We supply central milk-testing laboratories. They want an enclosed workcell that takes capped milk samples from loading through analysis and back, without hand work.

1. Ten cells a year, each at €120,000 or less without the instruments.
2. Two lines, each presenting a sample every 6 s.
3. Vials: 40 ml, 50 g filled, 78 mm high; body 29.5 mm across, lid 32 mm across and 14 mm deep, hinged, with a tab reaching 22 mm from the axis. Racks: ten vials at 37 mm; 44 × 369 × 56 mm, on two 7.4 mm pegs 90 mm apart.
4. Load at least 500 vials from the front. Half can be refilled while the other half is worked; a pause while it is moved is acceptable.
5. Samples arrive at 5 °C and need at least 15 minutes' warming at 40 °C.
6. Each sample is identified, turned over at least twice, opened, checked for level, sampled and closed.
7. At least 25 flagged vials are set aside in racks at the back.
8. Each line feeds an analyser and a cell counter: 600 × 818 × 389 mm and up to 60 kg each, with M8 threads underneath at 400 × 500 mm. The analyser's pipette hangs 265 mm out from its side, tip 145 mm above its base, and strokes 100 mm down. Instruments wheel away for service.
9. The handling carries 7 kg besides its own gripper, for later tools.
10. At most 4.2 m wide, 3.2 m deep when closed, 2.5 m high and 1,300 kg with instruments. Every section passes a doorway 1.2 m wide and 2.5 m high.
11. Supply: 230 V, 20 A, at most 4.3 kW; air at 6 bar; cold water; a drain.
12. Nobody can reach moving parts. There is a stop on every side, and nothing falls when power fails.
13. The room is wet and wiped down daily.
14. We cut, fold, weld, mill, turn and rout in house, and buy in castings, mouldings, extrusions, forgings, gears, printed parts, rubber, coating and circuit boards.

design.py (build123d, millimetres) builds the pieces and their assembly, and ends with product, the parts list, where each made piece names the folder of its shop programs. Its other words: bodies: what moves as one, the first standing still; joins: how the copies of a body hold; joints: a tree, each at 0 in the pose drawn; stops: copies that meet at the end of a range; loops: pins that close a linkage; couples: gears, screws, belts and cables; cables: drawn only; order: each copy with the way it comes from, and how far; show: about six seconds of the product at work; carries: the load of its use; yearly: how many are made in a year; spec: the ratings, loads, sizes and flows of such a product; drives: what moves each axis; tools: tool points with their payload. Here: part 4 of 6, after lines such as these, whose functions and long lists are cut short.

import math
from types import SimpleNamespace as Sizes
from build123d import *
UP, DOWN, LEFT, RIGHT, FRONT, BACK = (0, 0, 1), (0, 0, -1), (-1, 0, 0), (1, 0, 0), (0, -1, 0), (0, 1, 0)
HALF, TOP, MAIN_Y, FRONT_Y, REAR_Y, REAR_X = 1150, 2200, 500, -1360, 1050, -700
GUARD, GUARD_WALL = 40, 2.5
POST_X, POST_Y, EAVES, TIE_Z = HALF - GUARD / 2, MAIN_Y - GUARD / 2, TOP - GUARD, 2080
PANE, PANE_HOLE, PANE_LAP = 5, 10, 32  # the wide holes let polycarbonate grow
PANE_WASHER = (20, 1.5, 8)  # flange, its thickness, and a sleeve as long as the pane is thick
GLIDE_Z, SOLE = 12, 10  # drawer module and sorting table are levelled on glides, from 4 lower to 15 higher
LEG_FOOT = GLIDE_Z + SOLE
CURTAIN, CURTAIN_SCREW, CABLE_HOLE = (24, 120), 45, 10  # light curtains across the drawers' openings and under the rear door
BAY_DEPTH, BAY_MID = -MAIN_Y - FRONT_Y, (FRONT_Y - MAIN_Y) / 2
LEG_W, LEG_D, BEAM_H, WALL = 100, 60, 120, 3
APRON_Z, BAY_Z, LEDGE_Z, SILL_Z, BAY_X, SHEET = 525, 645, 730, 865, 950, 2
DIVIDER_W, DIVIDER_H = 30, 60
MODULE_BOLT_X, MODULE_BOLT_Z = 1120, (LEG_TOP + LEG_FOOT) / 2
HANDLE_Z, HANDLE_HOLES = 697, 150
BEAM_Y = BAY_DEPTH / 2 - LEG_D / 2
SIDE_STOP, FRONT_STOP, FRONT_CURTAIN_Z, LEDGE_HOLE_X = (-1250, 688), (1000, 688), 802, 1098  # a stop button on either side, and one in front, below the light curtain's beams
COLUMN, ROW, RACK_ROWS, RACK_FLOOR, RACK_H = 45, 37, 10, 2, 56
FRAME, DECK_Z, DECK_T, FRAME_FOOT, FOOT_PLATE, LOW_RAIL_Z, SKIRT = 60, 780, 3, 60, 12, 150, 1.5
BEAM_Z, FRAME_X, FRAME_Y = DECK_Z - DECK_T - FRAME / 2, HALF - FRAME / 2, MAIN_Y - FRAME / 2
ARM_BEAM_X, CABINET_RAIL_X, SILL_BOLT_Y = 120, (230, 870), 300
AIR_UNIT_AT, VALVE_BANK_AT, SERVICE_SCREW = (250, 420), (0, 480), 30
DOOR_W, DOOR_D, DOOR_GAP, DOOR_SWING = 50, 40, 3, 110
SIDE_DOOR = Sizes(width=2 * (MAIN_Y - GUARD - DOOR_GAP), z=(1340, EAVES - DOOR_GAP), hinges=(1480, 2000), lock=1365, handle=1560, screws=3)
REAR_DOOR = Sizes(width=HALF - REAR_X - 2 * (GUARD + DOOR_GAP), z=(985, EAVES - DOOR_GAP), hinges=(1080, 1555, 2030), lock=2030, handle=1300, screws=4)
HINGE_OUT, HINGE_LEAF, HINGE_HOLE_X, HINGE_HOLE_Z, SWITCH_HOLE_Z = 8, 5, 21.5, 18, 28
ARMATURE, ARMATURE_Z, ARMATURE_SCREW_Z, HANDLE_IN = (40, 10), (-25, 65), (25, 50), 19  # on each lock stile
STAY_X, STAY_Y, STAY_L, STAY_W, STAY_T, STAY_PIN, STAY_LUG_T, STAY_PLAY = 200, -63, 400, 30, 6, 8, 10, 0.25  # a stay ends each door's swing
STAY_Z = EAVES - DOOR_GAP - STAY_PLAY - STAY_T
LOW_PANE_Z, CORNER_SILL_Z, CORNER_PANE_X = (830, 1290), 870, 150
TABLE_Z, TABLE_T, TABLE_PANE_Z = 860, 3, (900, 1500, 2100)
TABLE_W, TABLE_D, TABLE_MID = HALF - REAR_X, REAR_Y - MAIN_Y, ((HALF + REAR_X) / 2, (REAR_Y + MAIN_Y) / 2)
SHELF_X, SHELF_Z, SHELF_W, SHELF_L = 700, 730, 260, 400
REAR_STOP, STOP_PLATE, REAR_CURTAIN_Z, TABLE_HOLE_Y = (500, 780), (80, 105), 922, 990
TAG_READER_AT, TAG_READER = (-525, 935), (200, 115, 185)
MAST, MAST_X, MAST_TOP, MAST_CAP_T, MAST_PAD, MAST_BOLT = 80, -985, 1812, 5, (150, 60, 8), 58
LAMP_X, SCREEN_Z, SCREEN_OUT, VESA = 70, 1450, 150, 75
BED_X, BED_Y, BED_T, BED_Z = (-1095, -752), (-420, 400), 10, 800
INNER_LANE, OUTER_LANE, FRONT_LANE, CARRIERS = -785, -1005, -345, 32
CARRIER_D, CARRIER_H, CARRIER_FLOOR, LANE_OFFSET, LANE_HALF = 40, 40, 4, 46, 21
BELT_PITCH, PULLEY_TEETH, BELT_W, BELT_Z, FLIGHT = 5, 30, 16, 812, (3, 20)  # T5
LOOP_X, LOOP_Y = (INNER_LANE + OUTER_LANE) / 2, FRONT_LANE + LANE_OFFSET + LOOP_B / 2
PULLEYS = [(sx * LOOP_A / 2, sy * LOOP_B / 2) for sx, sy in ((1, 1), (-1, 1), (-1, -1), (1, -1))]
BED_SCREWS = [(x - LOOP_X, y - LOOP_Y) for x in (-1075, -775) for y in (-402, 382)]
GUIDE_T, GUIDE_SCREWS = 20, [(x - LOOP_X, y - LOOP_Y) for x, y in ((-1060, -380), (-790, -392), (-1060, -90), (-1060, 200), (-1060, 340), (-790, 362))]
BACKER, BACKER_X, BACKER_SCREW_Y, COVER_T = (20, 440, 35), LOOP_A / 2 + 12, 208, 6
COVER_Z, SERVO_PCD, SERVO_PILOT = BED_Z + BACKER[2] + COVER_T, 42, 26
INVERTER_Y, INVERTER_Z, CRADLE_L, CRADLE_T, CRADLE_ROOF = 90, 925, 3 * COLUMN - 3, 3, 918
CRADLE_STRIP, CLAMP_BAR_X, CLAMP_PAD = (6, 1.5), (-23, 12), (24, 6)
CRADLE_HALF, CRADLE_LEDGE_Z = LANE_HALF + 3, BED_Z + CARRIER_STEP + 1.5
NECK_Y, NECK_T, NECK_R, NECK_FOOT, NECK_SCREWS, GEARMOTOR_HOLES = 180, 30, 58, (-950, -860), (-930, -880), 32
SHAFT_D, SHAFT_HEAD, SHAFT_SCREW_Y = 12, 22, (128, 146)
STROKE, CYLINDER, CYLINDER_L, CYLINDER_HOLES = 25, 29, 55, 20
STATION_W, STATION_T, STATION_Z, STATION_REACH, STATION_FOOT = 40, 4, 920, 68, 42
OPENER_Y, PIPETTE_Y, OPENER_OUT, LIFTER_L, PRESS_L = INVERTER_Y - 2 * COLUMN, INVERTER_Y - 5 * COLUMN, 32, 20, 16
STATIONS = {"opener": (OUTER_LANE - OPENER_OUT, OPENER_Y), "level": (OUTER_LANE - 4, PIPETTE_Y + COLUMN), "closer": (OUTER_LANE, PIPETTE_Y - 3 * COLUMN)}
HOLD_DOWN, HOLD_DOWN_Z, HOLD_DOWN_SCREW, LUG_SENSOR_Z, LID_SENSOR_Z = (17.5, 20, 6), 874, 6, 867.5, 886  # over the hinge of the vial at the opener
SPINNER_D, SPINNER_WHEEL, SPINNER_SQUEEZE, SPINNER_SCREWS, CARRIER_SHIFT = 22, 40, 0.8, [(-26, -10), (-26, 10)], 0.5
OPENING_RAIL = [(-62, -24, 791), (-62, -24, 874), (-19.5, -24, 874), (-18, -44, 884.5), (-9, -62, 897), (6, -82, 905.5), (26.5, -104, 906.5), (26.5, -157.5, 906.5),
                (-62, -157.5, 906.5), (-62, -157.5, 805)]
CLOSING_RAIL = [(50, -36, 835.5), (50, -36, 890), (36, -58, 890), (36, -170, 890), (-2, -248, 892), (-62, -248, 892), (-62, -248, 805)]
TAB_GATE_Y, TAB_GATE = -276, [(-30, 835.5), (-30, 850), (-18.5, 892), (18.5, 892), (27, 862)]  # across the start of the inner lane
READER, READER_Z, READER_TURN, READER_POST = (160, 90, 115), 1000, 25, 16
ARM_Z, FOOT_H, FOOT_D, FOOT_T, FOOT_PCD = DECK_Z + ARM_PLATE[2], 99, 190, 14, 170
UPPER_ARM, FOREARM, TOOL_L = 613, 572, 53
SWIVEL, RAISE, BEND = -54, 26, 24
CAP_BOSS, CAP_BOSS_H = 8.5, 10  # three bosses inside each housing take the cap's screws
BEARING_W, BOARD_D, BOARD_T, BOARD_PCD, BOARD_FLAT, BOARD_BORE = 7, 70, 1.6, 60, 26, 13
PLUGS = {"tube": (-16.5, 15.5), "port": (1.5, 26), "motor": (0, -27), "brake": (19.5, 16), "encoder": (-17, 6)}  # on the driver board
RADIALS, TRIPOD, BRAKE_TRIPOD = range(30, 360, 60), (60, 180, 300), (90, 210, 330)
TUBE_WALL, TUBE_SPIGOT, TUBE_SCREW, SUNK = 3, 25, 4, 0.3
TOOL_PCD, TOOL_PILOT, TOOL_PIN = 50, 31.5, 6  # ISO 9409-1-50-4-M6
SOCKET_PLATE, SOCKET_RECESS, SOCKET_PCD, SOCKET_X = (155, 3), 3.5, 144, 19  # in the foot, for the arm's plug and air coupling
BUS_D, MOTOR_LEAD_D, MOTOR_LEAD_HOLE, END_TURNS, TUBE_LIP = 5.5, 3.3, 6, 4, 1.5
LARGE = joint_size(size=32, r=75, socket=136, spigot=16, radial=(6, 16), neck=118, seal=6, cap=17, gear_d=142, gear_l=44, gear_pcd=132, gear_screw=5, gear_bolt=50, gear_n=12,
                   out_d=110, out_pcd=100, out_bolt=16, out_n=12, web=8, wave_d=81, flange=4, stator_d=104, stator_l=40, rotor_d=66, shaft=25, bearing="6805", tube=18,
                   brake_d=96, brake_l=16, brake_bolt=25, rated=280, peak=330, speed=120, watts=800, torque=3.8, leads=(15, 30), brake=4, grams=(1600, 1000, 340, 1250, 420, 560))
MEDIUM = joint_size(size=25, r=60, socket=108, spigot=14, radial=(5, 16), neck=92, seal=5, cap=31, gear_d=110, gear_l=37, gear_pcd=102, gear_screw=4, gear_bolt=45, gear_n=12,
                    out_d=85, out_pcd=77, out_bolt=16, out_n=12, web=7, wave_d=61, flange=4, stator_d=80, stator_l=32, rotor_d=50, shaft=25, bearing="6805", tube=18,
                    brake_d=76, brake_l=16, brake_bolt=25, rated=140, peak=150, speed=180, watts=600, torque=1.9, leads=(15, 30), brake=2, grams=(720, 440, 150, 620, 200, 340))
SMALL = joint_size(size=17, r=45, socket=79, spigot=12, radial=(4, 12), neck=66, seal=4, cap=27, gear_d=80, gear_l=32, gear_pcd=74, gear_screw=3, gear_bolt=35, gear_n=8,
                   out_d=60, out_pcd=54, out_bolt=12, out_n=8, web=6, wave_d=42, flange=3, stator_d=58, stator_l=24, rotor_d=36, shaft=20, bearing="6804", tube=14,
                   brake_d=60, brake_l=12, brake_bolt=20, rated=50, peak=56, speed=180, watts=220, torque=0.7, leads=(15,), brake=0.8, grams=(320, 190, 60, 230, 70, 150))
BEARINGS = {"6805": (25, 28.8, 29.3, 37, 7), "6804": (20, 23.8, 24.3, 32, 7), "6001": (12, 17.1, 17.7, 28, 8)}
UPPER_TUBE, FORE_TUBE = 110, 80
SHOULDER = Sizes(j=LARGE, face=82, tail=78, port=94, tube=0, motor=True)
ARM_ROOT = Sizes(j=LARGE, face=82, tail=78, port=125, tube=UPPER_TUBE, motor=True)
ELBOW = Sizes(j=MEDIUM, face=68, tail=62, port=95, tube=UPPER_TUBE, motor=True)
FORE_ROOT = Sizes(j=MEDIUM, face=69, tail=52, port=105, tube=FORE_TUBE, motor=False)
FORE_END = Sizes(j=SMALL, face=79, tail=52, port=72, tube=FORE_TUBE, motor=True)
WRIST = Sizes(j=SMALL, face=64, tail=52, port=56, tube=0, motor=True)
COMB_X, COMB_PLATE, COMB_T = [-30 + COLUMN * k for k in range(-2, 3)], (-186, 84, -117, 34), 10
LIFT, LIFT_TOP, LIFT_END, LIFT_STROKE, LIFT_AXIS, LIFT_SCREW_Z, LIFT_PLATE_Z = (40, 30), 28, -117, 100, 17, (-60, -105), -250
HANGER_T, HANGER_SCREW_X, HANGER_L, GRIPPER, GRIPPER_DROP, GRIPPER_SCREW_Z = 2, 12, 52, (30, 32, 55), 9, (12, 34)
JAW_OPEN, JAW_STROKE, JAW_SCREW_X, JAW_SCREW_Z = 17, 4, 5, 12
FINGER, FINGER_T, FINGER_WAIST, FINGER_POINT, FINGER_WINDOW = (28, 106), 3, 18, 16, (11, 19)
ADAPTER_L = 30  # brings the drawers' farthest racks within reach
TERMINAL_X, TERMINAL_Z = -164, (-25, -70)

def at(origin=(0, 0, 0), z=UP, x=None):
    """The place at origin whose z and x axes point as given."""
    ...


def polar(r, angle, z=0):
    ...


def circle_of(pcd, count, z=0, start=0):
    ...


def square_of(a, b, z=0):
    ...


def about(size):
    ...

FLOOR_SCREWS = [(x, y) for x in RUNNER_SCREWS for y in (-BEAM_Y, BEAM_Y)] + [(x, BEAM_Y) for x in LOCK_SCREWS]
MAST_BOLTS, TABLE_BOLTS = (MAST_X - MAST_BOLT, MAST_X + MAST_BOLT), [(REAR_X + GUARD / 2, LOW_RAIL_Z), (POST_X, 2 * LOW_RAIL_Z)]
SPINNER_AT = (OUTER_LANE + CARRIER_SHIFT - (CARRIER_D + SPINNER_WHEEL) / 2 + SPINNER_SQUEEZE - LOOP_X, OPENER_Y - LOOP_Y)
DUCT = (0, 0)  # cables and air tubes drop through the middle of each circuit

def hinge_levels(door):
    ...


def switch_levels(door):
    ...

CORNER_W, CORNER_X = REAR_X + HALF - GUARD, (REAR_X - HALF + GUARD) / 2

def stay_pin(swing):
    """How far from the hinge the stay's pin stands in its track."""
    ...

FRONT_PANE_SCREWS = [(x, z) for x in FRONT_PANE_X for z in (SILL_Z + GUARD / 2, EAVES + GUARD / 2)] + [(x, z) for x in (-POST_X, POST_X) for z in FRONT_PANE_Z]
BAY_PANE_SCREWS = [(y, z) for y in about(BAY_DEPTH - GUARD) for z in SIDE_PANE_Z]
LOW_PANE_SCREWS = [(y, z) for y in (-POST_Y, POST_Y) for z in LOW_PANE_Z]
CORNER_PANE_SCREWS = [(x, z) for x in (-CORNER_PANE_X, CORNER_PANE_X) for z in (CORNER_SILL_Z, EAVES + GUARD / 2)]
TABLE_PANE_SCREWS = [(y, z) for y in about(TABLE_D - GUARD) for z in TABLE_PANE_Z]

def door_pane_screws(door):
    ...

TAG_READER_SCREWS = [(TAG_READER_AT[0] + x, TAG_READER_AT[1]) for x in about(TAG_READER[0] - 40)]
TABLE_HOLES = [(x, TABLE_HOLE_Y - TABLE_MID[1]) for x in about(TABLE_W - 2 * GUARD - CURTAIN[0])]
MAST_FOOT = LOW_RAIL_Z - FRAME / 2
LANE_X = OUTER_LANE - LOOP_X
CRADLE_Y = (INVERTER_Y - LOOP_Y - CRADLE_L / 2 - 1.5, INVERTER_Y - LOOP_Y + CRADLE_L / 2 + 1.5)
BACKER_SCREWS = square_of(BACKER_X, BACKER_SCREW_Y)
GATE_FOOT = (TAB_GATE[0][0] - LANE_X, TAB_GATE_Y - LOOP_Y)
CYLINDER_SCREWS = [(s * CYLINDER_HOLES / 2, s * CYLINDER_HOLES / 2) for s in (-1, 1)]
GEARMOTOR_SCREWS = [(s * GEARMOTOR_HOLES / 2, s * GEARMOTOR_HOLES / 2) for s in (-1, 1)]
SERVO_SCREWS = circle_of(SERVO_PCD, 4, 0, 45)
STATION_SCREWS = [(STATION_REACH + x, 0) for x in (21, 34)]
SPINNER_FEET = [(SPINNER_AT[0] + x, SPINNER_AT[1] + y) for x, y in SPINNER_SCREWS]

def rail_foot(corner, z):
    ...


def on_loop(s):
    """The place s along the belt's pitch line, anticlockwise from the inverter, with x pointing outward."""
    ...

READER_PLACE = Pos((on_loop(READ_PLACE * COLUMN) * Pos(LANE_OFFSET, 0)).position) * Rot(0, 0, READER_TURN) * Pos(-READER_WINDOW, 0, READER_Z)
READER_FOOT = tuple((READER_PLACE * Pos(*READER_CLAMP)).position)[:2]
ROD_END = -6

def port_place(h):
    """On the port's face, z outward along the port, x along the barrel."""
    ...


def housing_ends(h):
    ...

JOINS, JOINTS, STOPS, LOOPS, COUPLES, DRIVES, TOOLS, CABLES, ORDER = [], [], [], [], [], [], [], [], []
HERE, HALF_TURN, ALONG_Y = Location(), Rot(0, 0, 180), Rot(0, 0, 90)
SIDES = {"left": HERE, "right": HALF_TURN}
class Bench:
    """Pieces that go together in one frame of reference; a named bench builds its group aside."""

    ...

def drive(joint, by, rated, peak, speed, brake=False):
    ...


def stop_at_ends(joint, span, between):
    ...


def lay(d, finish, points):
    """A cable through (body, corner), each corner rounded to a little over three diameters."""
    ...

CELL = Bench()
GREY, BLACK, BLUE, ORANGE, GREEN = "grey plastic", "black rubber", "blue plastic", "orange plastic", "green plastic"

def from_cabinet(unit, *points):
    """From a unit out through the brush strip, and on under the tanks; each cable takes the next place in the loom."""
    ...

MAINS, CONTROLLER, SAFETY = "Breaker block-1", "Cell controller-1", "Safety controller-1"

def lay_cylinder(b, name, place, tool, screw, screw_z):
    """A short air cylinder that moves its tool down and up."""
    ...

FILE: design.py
def lay_circuit(side):
    place, index, inverter = SIDES[side] * Pos(LOOP_X, LOOP_Y), side + " index", side + " inverter"
    on, b = CELL.within(place), Bench(place, name=side + " circuit")
    bed = b.put("Circuit bed", Pos(0, 0, BED_Z))
    under = Pos(*PULLEYS[0], BED_Z - BED_T)
    servo = b.unit([("Index servo", under), ("Index servo shaft", under, index)], DOWN)
    b.screw("Countersunk screw M4x16", [(PULLEYS[0][0] + x, PULLEYS[0][1] + y, BED_Z) for x, y, _ in SERVO_SCREWS])
    pulley = b.put("Drive pulley", Pos(*PULLEYS[0], BELT_Z), body=index, press=servo[1])
    b.joint(index, "hinge", index, (*PULLEYS[0], BELT_Z), UP)
    drive(index, servo, 3, 9, 720)
    idlers = {f"{side} idler {k}": (p, b.unit([("Idler stud", Pos(*p, BED_Z)), ("Idler wheel", Pos(*p, BELT_Z), f"{side} idler {k}")])[1]) for k, p in enumerate(PULLEYS[1:], 1)}
    b.washer_and_nut(8, [(*p, BED_Z - BED_T) for p in PULLEYS[1:]])
    belt = b.put("Flight belt", Pos(0, 0, BELT_Z))
    for name, (p, wheel) in idlers.items():
        b.joint(name, "hinge", name, (*p, BELT_Z), UP)
        COUPLES.append({"follows": name, "drive": index, "between": [wheel, pulley], "belt": belt})
    b.put("Lane guide", Pos(0, 0, BED_Z))
    b.screw("Cap screw M5x30", [(x, y, BED_Z + GUIDE_T) for x, y in GUIDE_SCREWS])
    b.several("Belt backer", [Pos(x, 0, BED_Z) for x in (-BACKER_X, BACKER_X)])
    seats = [on_loop(COLUMN * k) * Pos(LANE_OFFSET - CARRIER_SHIFT * (k == 2), 0, BED_Z) for k in range(-1, CARRIERS - 1)]
    b.several("Vial carrier", seats[3:], rests=bed)
    spinner, on_guide = side + " spinner", Pos(*SPINNER_AT, BED_Z + GUIDE_T)
    wheel = b.unit([("Spinner motor", on_guide), ("Spinner hub", on_guide, spinner), ("Spinner tyre", on_guide, spinner)])
    b.screw("Cap screw M4x30", [(x, y, BED_Z + GUIDE_T + 3) for x, y in SPINNER_FEET])
    b.joint(spinner, "hinge", spinner, (*SPINNER_AT, BED_Z + GUIDE_T), UP)
    drive(spinner, wheel[:2], 0.2, 0.5, 360)  # while the belt indexes, the tyre keeps pace with it, so the carrier leaves as it was turned

    c = Bench(place, name=side + " island")
    cover = c.put("Island cover", Pos(0, 0, COVER_Z))
    c.put("Grommet 24", at((*DUCT, COVER_Z), DOWN), UP, 20, press=cover)
    neck = c.put("Inverter neck", at((LANE_X, NECK_Y + NECK_T - LOOP_Y, INVERTER_Z), FRONT, RIGHT))
    c.screw("Cap screw M6x16", [(x - LOOP_X, NECK_Y + NECK_T / 2 - LOOP_Y, COVER_Z - COVER_T) for x in NECK_SCREWS], DOWN)
    axis = c.within(at((LANE_X, NECK_Y - LOOP_Y, INVERTER_Z), BACK, LEFT))
    spindle = Bench(axis.place, name=side + " spindle")  # the shaft's head stands on the anvil; one bearing is pressed to the shoulder, one flush with the seat's end
    shaft = spindle.put("Inverter shaft", body=inverter)
    for z in (0, NECK_T - BEARINGS["6001"][4]):
        outer, inner = spindle.unit([("Bearing 6001 outer ring", Pos(0, 0, z)), ("Bearing 6001 inner ring", Pos(0, 0, z), inverter)], UP, 55 - z)
        JOINS.extend([[inner, shaft, "press"], [outer, neck, "glue"]])  # retaining compound
    axis.install(spindle, DOWN, 55)
    motor = axis.unit([("Inverter gear motor", Pos(0, 0, NECK_T)), ("Inverter motor hub", Pos(0, 0, NECK_T), inverter)])
    JOINS.append([motor[1], shaft, "glue"])  # the flat drives; retaining compound takes up its play
    axis.screw("Cap screw M4x12", [(x, y, NECK_T + 5) for x, y in GEARMOTOR_SCREWS])
    axis.joint(inverter, "hinge", inverter, (0, 0, 0), UP, [0, 180])
    drive(inverter, motor, 3, 6, 180, True)
    swing = c.within(Pos(LANE_X, INVERTER_Y - LOOP_Y), inverter)
    welded = Bench(swing.place, inverter, side + " cradle")
    cradle = welded.put("Inverter cradle", Pos(0, 0, INVERTER_Z))
    for strip in (at((LANE_HALF, 0, BED_Z + CRADLE_STRIP[0] / 2), RIGHT, UP), Pos(CRADLE_STRIP[0] / 2 - CRADLE_HALF, 0, CRADLE_LEDGE_Z)):
        welded.put("Cradle strip", strip, RIGHT, 60, weld=cradle)
    welded.put("Cradle keeper", Pos(0, 0, INVERTER_Z), RIGHT, 60, weld=cradle)
    swing.install(welded, LEFT)
    swing.screw("Button screw M4x12", [(0, y - INVERTER_Y, CRADLE_ROOF - CRADLE_T) for y in SHAFT_SCREW_Y], DOWN)
    clamp = lay_cylinder(swing, side + " clamp", Pos(0, 0, CRADLE_ROOF), "Clamp bar", "Countersunk screw M4x16", 10)
    clamp.several("Clamp pad", [Pos(0, COLUMN * k, ROD_END - 10) for k in (-1, 0, 1)], DOWN, 15, side + " clamp", glue=clamp.tool)
    c.several("Vial carrier", seats[:3], FRONT, 140, inverter, rests=cradle)
    b.install(c)  # it is lowered with the cradle swung out, clear of the flights
    b.screw("Countersunk screw M5x50", [(x, y, COVER_Z) for x, y, _ in BACKER_SCREWS])
    b.put("Opening rail", Pos(rail_foot(OPENING_RAIL[0], OPENING_RAIL[0][2])), glue=bed)
    b.put("Closing rail", Pos(rail_foot(CLOSING_RAIL[0], CLOSING_RAIL[0][2])), glue=cover)
    b.put("Tab gate", Pos(*GATE_FOOT, TAB_GATE[0][1]), glue=cover)
    heads, top = {}, Pos(0, 0, STATION_Z + STATION_T)
    for name, (x, y) in STATIONS.items():
        s = Bench(place * Pos(x - LOOP_X, y - LOOP_Y), name=f"{side} {name} station")
        s.put("Opener bracket" if name == "opener" else "Station bracket", Pos(0, 0, COVER_Z))
        if name == "opener":
            s.put("Lid holder", Pos(STATION_REACH, 0, HOLD_DOWN_Z), LEFT, 20)
            s.screw("Button screw M3x10", [(STATION_REACH + STATION_T, v, HOLD_DOWN_Z) for v in (-HOLD_DOWN_SCREW, HOLD_DOWN_SCREW)], RIGHT)
            for sensor, z in (("Lug sensor", LUG_SENSOR_Z), ("Lid sensor", LID_SENSOR_Z)):
                s.put(sensor, at((STATION_REACH + STATION_T, 0, z), RIGHT), RIGHT, 20)
        if name == "level":
            s.put("Level sensor", top)
            s.within(top).screw("Button screw M3x8", [(u, v, 4) for u, v in CYLINDER_SCREWS])
        else:
            lay_cylinder(s, f"{side} {name}", top, *(("Lid lifter", "Cap screw M4x25", LIFTER_L) if name == "opener" else ("Lid press", "Cap screw M4x12", 6)))
        b.install(s)
        b.within(Pos(x - LOOP_X, y - LOOP_Y)).screw("Button screw M4x10", [(u, v, COVER_Z + STATION_T) for u, v in STATION_SCREWS])
        heads[name] = (x - LOOP_X + (10 if name == "level" else CYLINDER / 2), y - LOOP_Y)
    post = b.put("Reader post", Pos(*READER_FOOT, BED_Z))
    b.screw("Cap screw M6x20", [(*READER_FOOT, BED_Z - BED_T)], DOWN)
    on.several("Bed spacer", [Pos(x, y, DECK_Z) for x, y in BED_SCREWS])
    on.install(b, UP, 200)
    on.screw("Cap screw M6x35", [(x, y, BED_Z) for x, y in BED_SCREWS])
    on.put("Code reader", READER_PLACE, clamp=post)

    def duct(k, z):
        """Ten places round the duct's wall, and four for thin leads in its middle."""
        x, y, _ = polar(8, 36 * k) if k < 10 else polar(3, 90 * k)
        return on.points((x, y, 560), (x, y, z))

    def wire(unit, k, z, *points, then=()):
        lay(4 if k < 10 else 3, GREY, from_cabinet(unit, tuple(duct(k, z)[0][1])) + duct(k, z)[1:] + on.points(*points) + list(then))

    def air(valve, port, k, z, points):
        outlet = (20 * (valve + 3 * (side == "right")) - 50, VALVE_BANK_AT[1] - 10 + 25 * port)
        lay(4, BLUE, CELL.points((-HALF + 50, *outlet), (-HALF + 130, *outlet)) + duct(k, z) + points)

    x, y, z = on.spot(*PULLEYS[0], BED_Z - BED_T - 137)
    amplifier = f"Servo drive-{1 + (side == 'right')}"
    lay(7, ORANGE, from_cabinet(amplifier, (x, y, 560), (x, y, z)))
    wire(amplifier, 0, INVERTER_Z, (16, 60, INVERTER_Z), (16, NECK_Y + 120 - LOOP_Y, INVERTER_Z), (LANE_X + 20, NECK_Y + 120 - LOOP_Y, INVERTER_Z))
    wire(CONTROLLER, 1, 940, (70, 240, 940), (READER_FOOT[0] - 14, READER_FOOT[1] - 14, 940), (READER_FOOT[0] - 14, READER_FOOT[1] - 14, READER_Z))
    wire(CONTROLLER, 7, 955, (-50, heads["level"][1], 955), (*heads["level"], 955))
    for k, z in ((4, LUG_SENSOR_Z), (10, LID_SENSOR_Z)):
        wire(CONTROLLER, k, z, (-30, SPINNER_AT[1], z), (LANE_X - OPENER_OUT + STATION_REACH + STATION_T + 8, SPINNER_AT[1], z))
    z = STATION_Z + STATION_T + 22  # the cylinders' end switches
    for k, name in ((11, "opener"), (12, "closer")):
        wire(CONTROLLER, k, z, (-40, heads[name][1], z), (*heads[name], z))
    wire(CONTROLLER, 13, 977, (-40, CRADLE_Y[0] - 6, 977), (LANE_X + 8, CRADLE_Y[0] - 6, INVERTER_Z + 12), then=clamp.points((8, -CYLINDER / 2 - 22, 33), (8, -CYLINDER / 2, 33)))
    x, y, z = on.spot(*SPINNER_AT, BED_Z + GUIDE_T - 62)
    lay(4, GREY, from_cabinet(CONTROLLER, (x * 0.85, y - 20, 540), (x, y, 660), (x, y, z)))
    for port, height in enumerate((12, 46)):
        z = STATION_Z + STATION_T + height
        for valve, k, name in ((0, 5, "opener"), (1, 8, "closer")):
            air(valve, port, k + port, z, on.points((-40, heads[name][1], z), (*heads[name], z)))
        y, u = CRADLE_Y[0] - 6, 5 * port - 2.5
        air(2, port, 2 + port, 985 + 8 * port, on.points((-40, y, 985 + 8 * port), (LANE_X + u, y, INVERTER_Z + 12)) + clamp.points((u, -CYLINDER / 2 - 22, height + 4), (u, -CYLINDER / 2, height + 4)))


def lay_joint(name, h, place, body, carried, flange_x, span):
    """One joint of the arm, built aside. Its z axis points from the housing to the output flange, its x axis along the port."""
    j, size, rotor = h.j, f" {h.j.size}", name + " rotor"
    b, turned = Bench(place, body, name + " joint"), at(place.position, Bench(place).way(UP), flange_x)
    out, lead_z = Bench(turned, carried, steps=b.steps), (j.rear + j.stator_end) / 2
    piece = {id(SHOULDER): "Shoulder housing", id(ARM_ROOT): "Upper arm housing", id(ELBOW): "Elbow housing", id(FORE_END): "Forearm end housing", id(WRIST): "Wrist housing"}[id(h)]

    def bearing(z):
        return b.unit([(f"Bearing {j.bearing} outer ring", Pos(0, 0, z)), (f"Bearing {j.bearing} inner ring", Pos(0, 0, z), rotor)], UP, 120)

    b.housing = b.put(piece)
    case = b.put("Motor case" + size, travel=120)
    for a in j.leads:
        b.within(Rot(0, 0, a)).put(f"Grommet {MOTOR_LEAD_HOLE}", at((j.stator_d / 2 - 2, 0, lead_z), RIGHT), [(-10, 0, 0), (0, 0, 120)], press=case)
    rear = bearing(j.rear - BEARING_W)
    shaft = b.put("Rotor shaft" + size, travel=140, body=rotor, press=rear[1])
    motor = b.unit([("Stator" + size, HERE), ("Rotor" + size, HERE, rotor)], UP, 110)
    front = bearing(j.front - BEARING_W)
    shield = b.put("Bearing shield" + size, glue=front[0])  # retaining compound
    gear = [b.copy("Flexspline" + size), out.copy("Circular spline" + size), b.copy("Wave generator" + size, body=rotor)]
    b.step(gear, UP, 50)
    b.screw(f"Cap screw M{j.gear_screw}x{j.gear_bolt}", circle_of(j.gear_pcd, j.gear_n, j.gear_top, 180 / j.gear_n))
    brake = b.unit([("Brake" + size, HERE), ("Brake disc" + size, HERE, rotor)], DOWN, 70)  # disc and ring are pressed on while the shaft's front end is open to the anvil
    b.put("Motor encoder ring" + size, way=DOWN, travel=50, body=rotor, press=shaft)
    b.put("Lip seal" + size, travel=20, press=b.housing)
    flange = out.put("Output flange" + size, travel=30)
    out.screw(f"Cap screw M{j.gear_screw}x{j.out_bolt}", circle_of(j.out_pcd, j.out_n, j.output + j.web))
    tube = out.put("Cable tube" + size, way=DOWN, travel=170, glue=flange)  # cured with the read head on, which centres its other end
    out.put(f"Grommet {j.tube - 2}", at((0, 0, j.output + j.web), DOWN), UP, 30, press=tube)
    out.put("Output encoder ring" + size, way=DOWN, travel=50, glue=tube)
    b.put("Encoder read head" + size, way=DOWN, travel=50)
    b.screw(f"Cap screw M3x{j.brake_bolt}", [polar(j.brake_d / 2 - 4, a, j.brake_end - 3) for a in BRAKE_TRIPOD], DOWN)
    b.put("Driver board", at((0, 0, j.board), DOWN, RIGHT), DOWN, 30)
    b.screw("Button screw M3x8", [polar(BOARD_PCD / 2, a, j.board - BOARD_T) for a in TRIPOD], DOWN)
    JOINS.extend([[rear[0], case, "glue"], [motor[0], case, "glue"], [motor[1], shaft, "glue"], *([part, shaft, "press"] for part in (front[1], gear[2], brake[1]))])  # glue is retaining compound
    inner, outer = (carried, body) if h.j is LARGE else (body, carried)
    b.joint(name, "hinge", outer, (0, 0, 0), UP, span, on=inner)
    b.joint(rotor, "hinge", rotor, (0, 0, 0), UP)
    COUPLES.append({"follows": rotor, "drive": name, "ratio": -101 if h.j is LARGE else 101, "between": [gear[2], gear[0 if h.j is LARGE else 1]], "unit": True})
    drive(name, motor, j.rated, j.peak, j.speed, True)

    gap, lip, apex, plug = j.case_r + 4.5, j.r - CAP_BOSS - 5, j.board - 23, j.board - 10
    b.core = lambda y: b.points((0, y, 0), body=carried) + b.points((0, y, apex))
    b.port = lambda y: b.points((lip, y, apex), (lip, y, j.brake_end - 12), (gap, y, min(j.case_end - 2, -h.face - 22)), (gap, y, -h.face))
    b.plug = lambda k: b.points((PLUGS[k][0], -PLUGS[k][1], apex), (PLUGS[k][0], -PLUGS[k][1], plug))
    for a, side in zip(j.leads, (1, -1)):
        x, y, level = PLUGS["motor"][0] + 3 * side, -PLUGS["motor"][1], apex + 2.5 * (1 + side)
        way = ((j.stator_d / 2 - 5, lead_z), (gap + 1.5, lead_z), (gap, j.case_end - 8), (lip - 1, j.brake_end - 12), (lip - 1, level))
        lay(MOTOR_LEAD_D, ORANGE, b.points(*(polar(r, a, z) for r, z in way), (x, y, level), (x, y, plug)))
    lay(1.5, BLACK, b.points((j.brake_d / 2 - 1, -8, j.brake_end + 5), (j.brake_d / 2 + 5, -8, j.brake_end + 5), (lip, -8, j.brake_end - 12), (lip, -8, apex)) + b.plug("brake"))
    lay(1.5, GREY, b.points((j.shaft / 2 + 5, -11, j.brake_end - 7), (BOARD_FLAT + 3, -13, j.brake_end - 7), (BOARD_FLAT + 3, -13, apex + 3)) + b.plug("encoder"))
    b.flange = turned
    return b


def lay_arm():
    heading, side, down = Vector(polar(1, SWIVEL)), Vector(polar(1, SWIVEL + 90)), Vector(DOWN)
    upper, fore = (heading * math.cos(math.radians(a)) - down * math.sin(math.radians(a)) for a in (RAISE, RAISE - BEND))
    seam1 = Vector(0, 0, ARM_Z + FOOT_H)
    seam2 = seam1 - down * SHOULDER.face + side * SHOULDER.port
    seam3 = seam2 + side * (ARM_ROOT.face - ELBOW.face) + upper * UPPER_ARM
    seam4 = seam3 + side * (FORE_END.face - FORE_ROOT.face) + fore * FOREARM
    seam5 = seam4 + side * WRIST.port + down * WRIST.face
    seam6 = seam5 + down * WRIST.port + Vector(FRONT) * WRIST.face
    turn, arm = [-360, 360], Bench(name="arm")

    def on(place, body):
        return Bench(place, body, steps=arm.steps)

    def socket_screws(j, r, flange, body):
        on(flange, body).screw_round(f"Countersunk screw M{j.radial[0]}x{j.radial[1]}", r, Pos(0, 0, j.spigot / 2))

    def carry_tube(piece, b, h, d):
        port = on(b.place * port_place(h), b.body)
        tube = port.put(piece, travel=40, glue=b.housing)
        port.screw_round(f"Countersunk screw M{TUBE_SCREW}x10", d / 2, Pos(0, 0, TUBE_SPIGOT / 2))
        return tube

    def onto_tube(b, h, d, tube):
        port = on(b.place * port_place(h), b.body)
        port.install(b, DOWN, 40)
        port.screw_round(f"Countersunk screw M{TUBE_SCREW}x10", d / 2, Pos(0, 0, TUBE_SPIGOT / 2))
        JOINS.append([b.housing, tube, "glue"])

    j1 = lay_joint("base", SHOULDER, at(seam1, down, side), "shoulder", "frame", RIGHT, turn)
    arm.install(j1)
    j2 = lay_joint("shoulder", ARM_ROOT, at(seam2, -side, upper), "upper arm", "shoulder", DOWN, turn)
    arm.install(j2, tuple(side), 30)
    socket_screws(LARGE, LARGE.r - 1, j2.flange, "shoulder")
    tube = carry_tube("Upper arm tube", j2, ARM_ROOT, UPPER_TUBE)
    j3 = lay_joint("elbow", ELBOW, at(seam3, -side, -upper), "upper arm", "forearm", fore, [BEND - 160, BEND + 160])
    onto_tube(j3, ELBOW, UPPER_TUBE, tube)
    root = on(at(seam3, side, fore), "forearm")
    root.housing = root.put("Forearm housing", way=DOWN, travel=30)
    socket_screws(MEDIUM, MEDIUM.r + 0.5, j3.flange, "forearm")
    tube = carry_tube("Forearm tube", root, FORE_ROOT, FORE_TUBE)
    j4 = lay_joint("wrist 1", FORE_END, at(seam4, side, -fore), "forearm", "wrist 1", DOWN, turn)
    onto_tube(j4, FORE_END, FORE_TUBE, tube)
    j5 = lay_joint("wrist 2", WRIST, at(seam5, down, -side), "wrist 1", "wrist 2", FRONT, turn)
    arm.install(j5, tuple(side), 25)
    socket_screws(SMALL, SMALL.r - 1, j4.flange, "wrist 1")
    j6 = lay_joint("wrist 3", WRIST, at(seam6, FRONT, UP), "wrist 2", "gripper", UP, turn)
    arm.install(j6, DOWN, 25)
    socket_screws(SMALL, SMALL.r - 1, j5.flange, "wrist 2")
    tool = on(j6.flange, "gripper")
    flange = tool.put("Tool flange", travel=25)
    socket_screws(SMALL, SMALL.r, j6.flange, "gripper")
    tool.put("Grommet 12", at((0, SMALL.r, 30), FRONT), BACK, 20, press=flange)
    tool.put("Centring ring", Pos(0, 0, TOOL_L), travel=20, glue=flange)
    tool.put("Dowel 6x45", Pos(TOOL_PCD / 2, 0, TOOL_L - 8), travel=20, press=flange)
    tool.put("Gripper adapter", Pos(0, 0, TOOL_L), travel=50)
    TOOLS.append({"on": flange, "at": tool.spot(0, 0, TOOL_L), "payload_kg": 7})  # in addition to the gripper
    hand = on(Pos(tool.spot(0, 0, TOOL_L + ADAPTER_L)), "gripper")
    lay_gripper(hand)
    arm.put("Arm foot", Pos(0, 0, ARM_Z), DOWN, 30)
    socket_screws(LARGE, LARGE.r, j1.flange, "frame")
    plate, t = Bench(at((0, 0, ARM_Z + SOCKET_RECESS), DOWN, LEFT), name="arm sockets"), SOCKET_PLATE[1]
    plate.put("Socket plate")
    for piece, x in (("Arm socket", -SOCKET_X), ("Air coupling", SOCKET_X)):
        plate.through_panel(piece, Pos(x, 0, t), t)
    on(plate.place, "frame").install(plate, UP, 40)
    on(plate.place, "frame").screw("Countersunk screw M4x10", circle_of(SOCKET_PCD, 3, t))
    # The bus leads are threaded with their contacts crimped on, which then snap into the plugs; the caps go on last
    for b, h in ((j1, SHOULDER), (j2, ARM_ROOT), (j3, ELBOW), (root, FORE_ROOT), (j4, FORE_END), (j5, WRIST), (j6, WRIST)):
        end, cap = on(b.place, b.body), housing_ends(h)[1]
        end.put(f"Joint cap {h.j.size}" if h.motor else "Forearm cap", at((0, 0, cap), DOWN, RIGHT), DOWN, 40)
        end.screw("Cap screw M3x8", [polar(h.j.r - CAP_BOSS / 2, a, cap - 3) for a in TRIPOD], DOWN)
    CELL.several("Dowel 6x24", [Pos(p) for p in circle_of(FOOT_PCD, 2, ARM_Z - 12)], press="Arm plate-1")
    CELL.install(arm, UP, 500)
    for k, point in enumerate(circle_of(FOOT_PCD, 4, ARM_Z + FOOT_T, 45)):
        CELL.screw("Cap screw M8x30", [point], then=[polar(100, 45 + 90 * k), (0, 1000 if k < 2 else -1000, 0)])

    def to_gripper(y):
        return tool.points((y, 0, 30), (y, 70, 30)) + hand.points((TERMINAL_X, ADAPTER_L + 23, 48 + 2 * y), (TERMINAL_X, -22, 48 + 2 * y), (TERMINAL_X + 4 * y, -22, -8))

    def forearm(y):
        return root.points((0, y, -FORE_ROOT.face))

    def from_foot(x):
        return CELL.points((x, 0, ARM_Z + 18), (x, 0, ARM_Z + 40), (0, 0, ARM_Z + FOOT_H - 25))

    y, air, under = 2.1, -2.9, ARM_Z - 22
    lay(9, GREY, from_cabinet("Fuse block-1", (SOCKET_X, 0, 560), (SOCKET_X, 0, under)))
    lay(BUS_D, GREY, from_foot(SOCKET_X) + j1.core(y) + j1.plug("tube"))
    lay(BUS_D, GREY, j1.plug("port")[::-1] + j1.port(y) + j2.core(y) + j2.plug("tube"))
    lay(BUS_D, GREY, j2.plug("port")[::-1] + j2.port(y) + j3.port(-y)[::-1] + j3.plug("port"))
    lay(BUS_D, GREY, j3.plug("tube")[::-1] + j3.core(y)[::-1] + forearm(y) + j4.port(-y)[::-1] + j4.plug("port"))
    for a, b in ((j4, j5), (j5, j6)):
        lay(BUS_D, GREY, a.plug("tube")[::-1] + a.core(y)[::-1] + b.port(y)[::-1] + b.plug("port"))
    lay(4, GREY, j6.plug("tube")[::-1] + j6.core(y)[::-1] + to_gripper(y))
    lay(4, BLUE, CELL.points((-HALF + 50, -AIR_UNIT_AT[0], AIR_UNIT_AT[1]), (-SOCKET_X, -AIR_UNIT_AT[0], AIR_UNIT_AT[1]), (-SOCKET_X, 0, 560), (-SOCKET_X, 0, under)))
    lay(4, BLUE, from_foot(-SOCKET_X) + j1.core(air) + j1.port(air) + j2.core(air) + j2.port(air) + j3.port(-air)[::-1] + j3.core(air)[::-1] + forearm(air) + j4.port(-air)[::-1]
        + j4.core(air)[::-1] + j5.port(air)[::-1] + j5.core(air)[::-1] + j6.port(air)[::-1] + j6.core(air)[::-1] + to_gripper(-y))


def lay_gripper(hand):
    face = hand.within(at(z=FRONT, x=RIGHT))
    face.put("Comb plate", travel=20)
    face.screw("Countersunk screw M6x50", circle_of(TOOL_PCD, 4, COMB_T, 45))
    face.put("Valve terminal", Pos(TERMINAL_X, 0, COMB_T), travel=20)
    face.screw("Cap screw M4x16", [(TERMINAL_X, z, 0) for z in TERMINAL_Z], DOWN)
    for k, x in enumerate(COMB_X, 1):
        lift, b = f"lift {k}", Bench(hand.place * Pos(x, -COMB_T - LIFT_AXIS), "gripper", f"gripper column {k}")
        pair = b.unit([("Lift cylinder", HERE), ("Lift rods", HERE, lift)])
        b.joint(lift, "slide", lift, (0, 0, LIFT_END), UP, [0, LIFT_STROKE])
        stop_at_ends(lift, (0, LIFT_STROKE), pair)
        drive(lift, pair, 50, 65, 300, True)  # its check valves hold it
        low = b.within(Pos(0, 0, LIFT_PLATE_Z), lift)
        low.put("Gripper hanger", way=DOWN)
        low.screw("Button screw M4x8", [(u, 0, -HANGER_T) for u in (-HANGER_SCREW_X, HANGER_SCREW_X)], DOWN)
        grip, jaws = low.within(Pos(0, 0, -GRIPPER_DROP - GRIPPER[2])), {f"rear jaw {k}": HERE, f"front jaw {k}": HALF_TURN}
        body, *slides = grip.unit([("Gripper body", HERE), *(("Gripper jaw", turn, name) for name, turn in jaws.items())], FRONT, 50)
        low.screw("Button screw M4x8", [(0, GRIPPER[1] / 2 + HANGER_T, -GRIPPER_DROP - z) for z in GRIPPER_SCREW_Z], BACK)
        for (name, turn), slide in zip(jaws.items(), slides):
            jaw = grip.within(turn, name)
            finger = jaw.put("Finger", at((0, JAW_OPEN, -5), BACK, LEFT), BACK, 20)
            jaw.screw("Button screw M3x8", [(u, JAW_OPEN + FINGER_T, -JAW_SCREW_Z) for u in (-JAW_SCREW_X, JAW_SCREW_X)], BACK)
            jaw.joint(name, "slide", name, (0, 10, 5), FRONT, [0, JAW_STROKE], on=lift)
            stop_at_ends(name, (0, JAW_STROKE), [slide, body])
            drive(name, [body, slide], 25, 30, 30)  # one piston and a wedge move both jaws
        hand.install(b, FRONT, 60)
        face.screw("Cap screw M4x16", [(x, z, 0) for z in LIFT_SCREW_Z], DOWN)
        front = -COMB_T - LIFT[1]

        def outlet(u, z, y):
            return (TERMINAL_X + u, -COMB_T - 40, z), (TERMINAL_X + u, y, z)

        for u, y, port in ((8, front - 28, -45), (-8, front - 36, LIFT_END + 12)):
            lay(3, BLACK, hand.points(*outlet(u, -4 - 8 * k, y), (x, y, port), (x, front - 12, port)))
        lay(3, BLACK, hand.points(*outlet(0, -44 - 8 * k, front - 22), (x + 16, front - 22, -75), (x + 6, front - 30, -170), (x + 22.5, front - 4, -215))
            + grip.points((22.5, -18, 75), (22.5, -14, GRIPPER[2] - 20), (21, -3, GRIPPER[2] - 20)))
        lay(2.5, GREY, hand.points(*outlet(14, -4 - 8 * k, front - 17), (x + 12, front - 17, -20), (x + 12, front, -20)))  # the lift's end switches, and the gripper's
        lay(2.5, GREY, hand.points(*outlet(-14, -44 - 8 * k, front - 42), (x - 12, front - 42, -85), (x - 6, front - 30, -170), (x - 8, front - 14, -215))
            + grip.points((-8, -30, 75), (-8, -30, GRIPPER[2] - 12), (-8, -GRIPPER[1] / 2, GRIPPER[2] - 12)))


def lay_pane(on, piece, place, screws, hosts, way_in=None):
    """way_in is the path of a pane that lies inside its frame."""
    face = on.within(place)
    face.rivet_nuts(5, [(x, y, 0) for x, y in screws], UP, hosts)
    face.put(piece, way=way_in or UP, travel=30)
    for side in (-1, 1):
        face.fasteners("Pane washer", [(x, y, PANE) for x, y in screws if (x < 0) == (side < 0)], UP, 10, way_in and [(-side * GUARD, 0, 0), (0, 1500, 0)])
    face.screw("Button screw M5x16", [(x, y, PANE + PANE_WASHER[1]) for x, y in screws], dry=True)


def weld_stay_lug(b, piece, door, rail):
    """door is the place of the door's hinge line on that bench."""
    b.within(door).put(piece, Pos(STAY_X, STAY_Y, EAVES - DOOR_GAP), FRONT, weld=rail)


def lay_door(name, door, kind, place, posts):
    """The hinge pins are the z axis, the door runs along +x and opens toward +y."""
    on, b, (z0, z1) = CELL.within(place), Bench(place, name, name), door.z
    x0, y = DOOR_GAP / 2, -HINGE_OUT - DOOR_D / 2
    mid = (x0 + door.width / 2, y, (z0 + z1) / 2)
    hinged = b.put(f"{kind} hinge stile", at((x0 + DOOR_W / 2, y, mid[2]), BACK, UP))
    rails = [b.put(f"{kind} door rail", at((mid[0], y, z), BACK, x), BACK, weld=hinged) for z, x in ((z0 + DOOR_W / 2, LEFT), (z1 - DOOR_W / 2, RIGHT))]
    locked = b.put(f"{kind} lock stile", at((x0 + door.width - DOOR_W / 2, y, mid[2]), BACK, DOWN), BACK, weld=rails)
    if door is REAR_DOOR:
        b.put("Rear kick rail", at((mid[0], y, z0 + 1.5 * DOOR_W), BACK, LEFT), BACK, weld=[hinged, locked, rails[0]])
    track = b.put(f"{kind} stay track", Pos(0, STAY_Y, STAY_Z - STAY_PLAY - STAY_T), FRONT, weld=rails[1])
    lay_pane(b, f"{kind} door pane", at((mid[0], -HINGE_OUT, mid[2]), BACK, LEFT), door_pane_screws(door), rails)
    edge, inside = x0 + door.width, -HINGE_OUT - DOOR_D
    b.put("Door handle", at((edge - HANDLE_IN, -HINGE_OUT, door.handle), BACK, UP), BACK)
    b.screw("Cap screw M6x16", [(edge - HANDLE_IN, -HINGE_OUT - WALL, door.handle + z) for z in about(HANDLE_HOLES)], FRONT, deep=DOOR_D)
    b.rivet_nuts(5, [(edge - DOOR_W / 2, inside, door.lock + z) for z in ARMATURE_SCREW_Z], FRONT, [locked])
    armature = b.put("Armature plate", at((edge - DOOR_W / 2, inside, door.lock), FRONT, RIGHT), FRONT)
    b.screw("Countersunk screw M5x20", [(edge - DOOR_W / 2, inside - ARMATURE[1], door.lock + z) for z in ARMATURE_SCREW_Z], FRONT)
    if door is SIDE_DOOR:
        b.rivet_nuts(5, [(HINGE_HOLE_X, -HINGE_OUT, z) for z in hinge_levels(door)], BACK, [hinged])
    for z in door.hinges:
        b.unit([("Hinge leaf", Pos(0, 0, z), "frame"), ("Hinge flap", Pos(0, 0, z))], BACK, 20)
    if door is REAR_DOOR:
        b.several("Hinge sleeve", [at((HINGE_HOLE_X, -HINGE_OUT - DOOR_D, z), BACK) for z in hinge_levels(door)], FRONT, DOOR_D)
        b.several("Hinge nut plate", [at((HINGE_HOLE_X, -HINGE_OUT - DOOR_D, z), FRONT, RIGHT) for z in door.hinges], FRONT, 20)
    b.screw("Button screw M5x50" if door is REAR_DOOR else "Button screw M5x16", [(HINGE_HOLE_X, HINGE_LEAF - HINGE_OUT, z) for z in hinge_levels(door)], BACK)
    on.rivet_nuts(5, [(-HINGE_HOLE_X, -HINGE_OUT, z) for z in hinge_levels(door)], BACK, posts)
    on.install(b, BACK, 70)
    on.screw("Button screw M5x16", [(-HINGE_HOLE_X, HINGE_LEAF - HINGE_OUT, z) for z in hinge_levels(door)], BACK)
    post = edge + DOOR_GAP + GUARD / 2
    way_out = [(-150, 0, 0), (0, 0, 1000)]
    on.rivet_nuts(5, [(post, -HINGE_OUT - GUARD, z) for z in switch_levels(door)], FRONT, posts, then=[(0, -40, 0), *way_out])
    lock = on.put("Door lock", at((post, -HINGE_OUT - GUARD, door.lock), FRONT, RIGHT), [(0, -30, 0), *way_out])
    on.screw("Cap screw M5x20", [(post, -HINGE_OUT - GUARD - 8, z) for z in switch_levels(door)], FRONT, then=[(0, -40, 0), *way_out])
    on.joint(name, "hinge", name, (0, 0, door.hinges[0]), UP, [0, DOOR_SWING], holds_by="hand")  # shut, it is held by the lock's magnet
    stay, slider, way_out = name + " stay", (stay_pin(0), STAY_Y, STAY_Z), [(0, -80, 0), (0, 0, 200)]
    on.put("Stay arm", Pos(STAY_X, STAY_Y, STAY_Z), way_out, body=stay)
    on.fasteners("Stay screw", [(STAY_X, STAY_Y, EAVES - DOOR_GAP)], DOWN, 20, way_out)
    pin, = on.fasteners("Stay screw", [slider], DOWN, 20, way_out, stay)
    on.joint(stay, "hinge", stay, (STAY_X, STAY_Y, STAY_Z), UP)
    LOOPS.append({"between": [name, stay], "type": "slot", "at": on.spot(*slider), "axis": list(UP), "along": on.way(RIGHT)})
    STOPS.extend([{"joint": name, "at": 0, "between": [armature, lock]}, {"joint": name, "at": DOOR_SWING, "between": [track, pin]}])
    s, low = (1 if on.spot(post, 0, 0)[0] > 0 else -1), DECK_Z + 5
    duct, x, y = (-s * LOOP_X + (6 if door is REAR_DOOR else -3), -s * LOOP_Y - 9), *on.spot(post - 36, -HINGE_OUT - GUARD - 22, 0)[:2]
    way = [(x, y, low)] if door is not REAR_DOOR else [(x - 40, MAIN_Y - 20, low), (x - 40, MAIN_Y - 20, TABLE_Z + 3), (x - 14, y, TABLE_Z + 3)]
    lay(4, GREY, from_cabinet(SAFETY, (*duct, 560), (*duct, low), (duct[0], way[0][1], low), *way, (way[-1][0], y, door.lock - 42)))


def lay_side_guard(side):
    on, b, post_z = CELL.within(SIDES[side]), Bench(SIDES[side], name=side + " guard"), (DECK_Z + EAVES) / 2
    posts = [b.put("Hinge post", Pos(-POST_X, -POST_Y, post_z))]
    rail = b.put("Side top rail", Pos(-POST_X, 0, EAVES + GUARD / 2) * ALONG_Y, weld=posts)
    posts.append(b.put("Lock post", Pos(-POST_X, POST_Y, post_z), DOWN, weld=rail))
    b.put("Side sill", Pos(-POST_X, 0, DECK_Z + GUARD / 2) * ALONG_Y, DOWN, weld=posts)
    door = at((-HALF - HINGE_OUT, GUARD + DOOR_GAP / 2 - MAIN_Y, 0), UP, BACK)
    weld_stay_lug(b, "Side stay lug", door, rail)
    if side == "left":
        back = b.put("Corner top rail", Pos(CORNER_X + GUARD / 2, POST_Y, EAVES + GUARD / 2), weld=rail)
        corner = b.put("Corner post", Pos(REAR_X + GUARD / 2, POST_Y, post_z), DOWN, weld=back)
        sill = b.put("Corner sill", Pos(CORNER_X, POST_Y, CORNER_SILL_Z), BACK, weld=[posts[1], corner])
        b.put("Tube plug", at((REAR_X + GUARD, POST_Y, EAVES + GUARD / 2), RIGHT, UP), RIGHT, 20, press=back)
        b.put("Tube plug", at((-POST_X, MAIN_Y, EAVES + GUARD / 2), BACK, UP), BACK, 20, press=rail)
        b.rivet_nuts(6, [(REAR_X + GUARD / 2, MAIN_Y, TIE_Z)], BACK, [corner])
        lay_pane(b, "Corner pane", at((CORNER_X, MAIN_Y, 0), BACK, LEFT), CORNER_PANE_SCREWS, [back, sill])
    for s in (-1, 1):
        b.rivet_nuts(6, [(-POST_X, s * MAIN_Y, TIE_Z)], (0, s, 0), posts)
    lay_pane(b, "Circuit pane", at((-HALF, 0, 0), LEFT, FRONT), LOW_PANE_SCREWS, posts)
    on.install(b)
    on.screw("Cap screw M6x20", [(-POST_X, y, DECK_Z + GUARD_WALL) for y in (-SILL_BOLT_Y, SILL_BOLT_Y)], then=[(0, 0, 400), (60, 0, 0), (0, 0, 1200)], deep=GUARD)
    lay_door(side + " door", SIDE_DOOR, "Side", on.place * door, posts)

def lay_mast():
    b = Bench(Pos(MAST_X, MAIN_Y + MAST_PAD[2] + MAST / 2), name="mast")
    mast = b.put("Mast", Pos(0, 0, (MAST_TOP + MAST_FOOT) / 2))
    b.several("Mast pad", [at((0, -MAST / 2, z), FRONT, RIGHT) for z in (LOW_RAIL_Z, BEAM_Z)], FRONT, weld=mast)
    b.put("Mast cap", Pos(0, 0, MAST_TOP), weld=mast)
    face = b.within(at((-MAST / 2, SCREEN_OUT, SCREEN_Z), LEFT, FRONT))
    face.put("Screen plate", weld=mast)
    b.several("Grommet 20", [at((0, MAST / 2, z), FRONT) for z in (SCREEN_Z, MAST_TOP - 60)], BACK, 20, press=mast)
    b.through_panel("Stack light", Pos(LAMP_X, 0, MAST_TOP + MAST_CAP_T), MAST_CAP_T)
    face.put("Touchscreen", Pos(0, 0, TABLE_T))
    face.screw("Button screw M4x12", square_of(VESA / 2, VESA / 2), DOWN, dry=True)
    face.through_panel("Stop button", Pos(0, -108, TABLE_T), TABLE_T)
    CELL.install(b, BACK)
    CELL.screw("Cap screw M6x20", [(x, MAIN_Y + MAST_PAD[2], z) for x in MAST_BOLTS for z in (LOW_RAIL_Z, BEAM_Z)], BACK)
    for u, z, end in ((-5, SCREEN_Z, [(10, SCREEN_OUT, SCREEN_Z), (-MAST / 2, SCREEN_OUT, SCREEN_Z)]), (5, SCREEN_Z, [(40, SCREEN_OUT, SCREEN_Z - 108), (-3, SCREEN_OUT, SCREEN_Z - 108)]),
                      (0, MAST_TOP - 60, [(LAMP_X, MAST, MAST_TOP - 70), (LAMP_X, 0, MAST_TOP - 70), (LAMP_X, 0, MAST_TOP - 25)])):
        x, y, _ = b.spot(u, 0, 0)
        lay(5, GREY, from_cabinet(SAFETY if u > 0 else CONTROLLER, (x, 380, 330), (x, 380, 80), (x, y, 80)) + b.points((u, 0, z), (u, MAST, z), *end))


def lay_table():
    on, b = CELL.within(Pos(*TABLE_MID)), Bench(Pos(*TABLE_MID), name="sorting table")
    x, y, rail_z, top_z = (TABLE_W - GUARD) / 2, (TABLE_D - GUARD) / 2, TABLE_Z - TABLE_T - GUARD / 2, EAVES + GUARD / 2
    spots = {"Table left post": (-x, -y), "Table right post": (x, -y), "Table hinge post": (-x, y), "Table lock post": (x, y)}
    posts = [b.put(piece, Pos(*spot, (EAVES + LEG_FOOT) / 2)) for piece, spot in spots.items()]
    rails = [b.put("Table rail", Pos(0, v, rail_z), weld=pair) for v, pair in ((-y, posts[:2]), (y, posts[2:]))]
    rails += [b.put("Table end rail", Pos(u, 0, rail_z) * ALONG_Y, weld=pair) for u, pair in ((-x, posts[::2]), (x, posts[1::2]))]
    for spot, post in zip(spots.values(), posts):
        b.put("Table sole", Pos(*spot, GLIDE_Z), DOWN, weld=post)
    top = b.put("Table top", Pos(0, 0, TABLE_Z - TABLE_T), travel=1400, weld=rails)
    rear = b.put("Rear top rail", Pos(0, y, top_z) * HALF_TURN, weld=posts[2:])
    for u, z, post in ((-x, DOWN, posts[0]), (x, UP, posts[1])):
        b.put("Table top rail", at((u, 0, top_z), z, BACK), weld=[rear, post])
    shelf = b.put("Rack shelf", Pos(SHELF_X - TABLE_MID[0], TABLE_D / 2, SHELF_Z), BACK, weld=rails[1])
    door, stop = Pos(REAR_X + GUARD + DOOR_GAP / 2, REAR_Y + HINGE_OUT), b.within(at((REAR_STOP[0] - TABLE_MID[0], TABLE_D / 2, REAR_STOP[1]), BACK, LEFT))
    weld_stay_lug(b, "Rear stay lug", b.place.inverse() * door, rear)
    stop.put("Stop plate", weld=rails[1])
    stop.through_panel("Stop button", Pos(0, 0, TABLE_T), TABLE_T)
    b.several("Levelling glide", [Pos(*spot) for spot in spots.values()], DOWN)
    b.several(f"Grommet {CABLE_HOLE}", [at((u, v, TABLE_Z), DOWN) for u, v in TABLE_HOLES], UP, 20, press=top)
    b.curtain(TABLE_W / 2 - GUARD, y, REAR_CURTAIN_Z, posts)
    tag = (TAG_READER_AT[0] - TABLE_MID[0], TAG_READER_AT[1] - TABLE_MID[1])
    b.put("Rack tag reader", Pos(*tag, TABLE_Z))
    b.screw("Cap screw M5x16", [(u - TABLE_MID[0], v - TABLE_MID[1], TABLE_Z - TABLE_T) for u, v in TAG_READER_SCREWS], DOWN, dry=True)
    for turn in SIDES.values():
        lay_pane(b, "Table pane", turn * at((TABLE_W / 2, 0, 0), RIGHT, BACK), TABLE_PANE_SCREWS, posts)
    on.install(b, BACK)
    CELL.screw("Cap screw M10x25", [(u, MAIN_Y + GUARD_WALL, z) for u, z in TABLE_BOLTS], BACK, deep=GUARD)
    CELL.ties([(u, MAIN_Y + GUARD_WALL, TIE_Z) for u, _ in TABLE_BOLTS], BACK)
    lay_door("rear door", REAR_DOOR, "Rear", door, posts[2:])
    for k, (u, v) in enumerate(TABLE_HOLES):
        lay(5, GREY, from_cabinet(SAFETY, (130 + 40 * k, 450, 600), (130 + 40 * k, 600, 600)) + on.points((u, v, 780), (u, v, TABLE_Z + 30), (u, y - CURTAIN[0] / 2, TABLE_Z + 30)))
    lay(5, GREY, from_cabinet(SAFETY, (160, 450, 600), (160, 600, 600), (REAR_STOP[0], 930, REAR_STOP[1]), (REAR_STOP[0], REAR_Y - 35, REAR_STOP[1])))
    lay(5, GREY, from_cabinet(CONTROLLER, (150, 450, 600), (150, 600, 600), (*TAG_READER_AT, 780), (*TAG_READER_AT, TABLE_Z)))
    return shelf


def lay_drawer_module():
    on, b, beam_z, top_z = CELL.within(Pos(0, BAY_MID)), Bench(Pos(0, BAY_MID), name="drawer module"), BAY_Z - BEAM_H / 2, EAVES + GUARD / 2
    spots = [(x, y) for x in about(2 * HALF - LEG_W) for y in (-BEAM_Y, BEAM_Y)]
    beams = b.several("Drawer beam", [Pos(0, y, beam_z) for y in (-BEAM_Y, BEAM_Y)])
    middle = b.put("Drawer bearer", Pos(0, 0, beam_z) * ALONG_Y, weld=beams)
    legs = [b.put("Drawer leg", Pos(x, y, MODULE_BOLT_Z) * Rot(0, 180 * (x < 0), 0), weld=beams[y > 0]) for x, y in spots]
    for spot, leg in zip(spots, legs):
        b.put("Drawer sole", Pos(*spot, GLIDE_Z), DOWN, weld=leg)
    bearers = [b.put("Drawer bearer", Pos(s * (HALF - LEG_D / 2), 0, beam_z) * ALONG_Y, weld=pair) for s, pair in ((-1, legs[:2]), (1, legs[2:]))]
    floor = b.put("Bay floor", Pos(0, 0, BAY_Z), weld=[*beams, middle])
    b.put("Bay divider", Pos(0, 0, BAY_Z + SHEET + DIVIDER_H / 2) * ALONG_Y, weld=floor)
    posts, ledges, fascias = {}, {}, {s: at((s * (HALF + SHEET / 2) - SHEET / 2, 0, 0), RIGHT, BACK) for s in (-1, 1)}
    for s, turn, pair, bearer in ((-1, HALF_TURN, legs[:2], bearers[0]), (1, HERE, legs[2:], bearers[1])):
        ledge = ledges[s] = b.put("Ledge", turn * Pos(BAY_X, 0, LEDGE_Z), weld=[floor, *pair])
        b.put("Side fascia", fascias[s], (s, 0, 0), weld=[bearer, ledge])
        for piece, y in zip(("Left front post", "Left middle post") if s < 0 else ("Front post", "Right middle post"), about(BAY_DEPTH - GUARD)):
            posts[s, y > 0] = b.put(piece, Pos(s * POST_X, y, (LEDGE_Z + EAVES) / 2), weld=ledge)
    y = (BAY_DEPTH - GUARD) / 2
    sill = b.put("Front sill", Pos(0, -y, SILL_Z + GUARD / 2), FRONT, weld=[posts[-1, False], posts[1, False]])
    b.put("Front fascia", at((0, -BAY_DEPTH / 2, 0), FRONT, RIGHT), FRONT, weld=[beams[0], legs[0], legs[2]])
    rails = [b.put("Front top rail", Pos(0, -y, top_z), weld=[posts[-1, False], posts[1, False]]), b.put("Middle top rail", Pos(0, y, top_z) * HALF_TURN, weld=[posts[-1, True], posts[1, True]])]
    for turn in SIDES.values():
        b.put("Drawer top rail", turn * Pos(POST_X, 0, top_z) * ALONG_Y, weld=rails)
    b.rivet_nuts(6, [(u, v, BAY_Z) for u, v in FLOOR_SCREWS], UP, beams)
    b.several("Levelling glide", [Pos(*spot) for spot in spots], DOWN)
    for s, ledge in ledges.items():
        b.put(f"Grommet {CABLE_HOLE}", at((s * LEDGE_HOLE_X, 0, LEDGE_Z), DOWN), UP, 20, press=ledge)
        b.within(at((s * (HALF + SHEET), SIDE_STOP[0] - BAY_MID, SIDE_STOP[1]), (s, 0, 0))).through_panel("Stop button", HERE, SHEET)
    b.within(at((FRONT_STOP[0], -BAY_DEPTH / 2 - SHEET, FRONT_STOP[1]), FRONT)).through_panel("Stop button", HERE, SHEET)
    front_posts = [posts[-1, False], posts[1, False]]
    lay_pane(b, "Front pane", at((0, GUARD - BAY_DEPTH / 2, 0), BACK, LEFT), FRONT_PANE_SCREWS, [sill, rails[0], *front_posts], [(0, 0, 30), (0, -40, 0), (2 * HALF + 100, 0, 0)])
    b.curtain(HALF - GUARD, -y, FRONT_CURTAIN_Z, front_posts)
    for turn in SIDES.values():
        lay_pane(b, "Bay pane", turn * at((HALF, 0, 0), RIGHT, BACK), BAY_PANE_SCREWS, posts.values())
    on.install(b, FRONT)
    CELL.screw("Cap screw M10x25", [(x, -MAIN_Y - WALL, MODULE_BOLT_Z) for x in (-MODULE_BOLT_X, MODULE_BOLT_X)], FRONT, deep=LEG_D)
    CELL.ties([(x, -MAIN_Y - GUARD_WALL, TIE_Z) for x in (-POST_X, POST_X)], FRONT)
    stop_y, z = SIDE_STOP
    to_front = [(FRONT_STOP[0], FRONT_Y + 36, FRONT_STOP[1])]
    for s in (-1, 1):  # under the frame's low rail, up the rear leg and along under the ledge
        to_stop = [(s * 1020, stop_y, z), (s * (HALF - 36), stop_y, z)]
        to_curtain = [(s * 1030, BAY_MID, z), (s * LEDGE_HOLE_X, BAY_MID, z), *((s * LEDGE_HOLE_X, v, LEDGE_Z + 22) for v in (BAY_MID, FRONT_Y + (GUARD + CURTAIN[0]) / 2))]
        for way in (to_stop, to_curtain, to_front) if s > 0 else (to_stop, to_curtain):
            x = way[0][0]
            lay(5, GREY, from_cabinet(SAFETY, (x, -280, 330), (x, -280, 90), (x, -MAIN_Y - 80, 90), (x, -MAIN_Y - 80, z), *way))
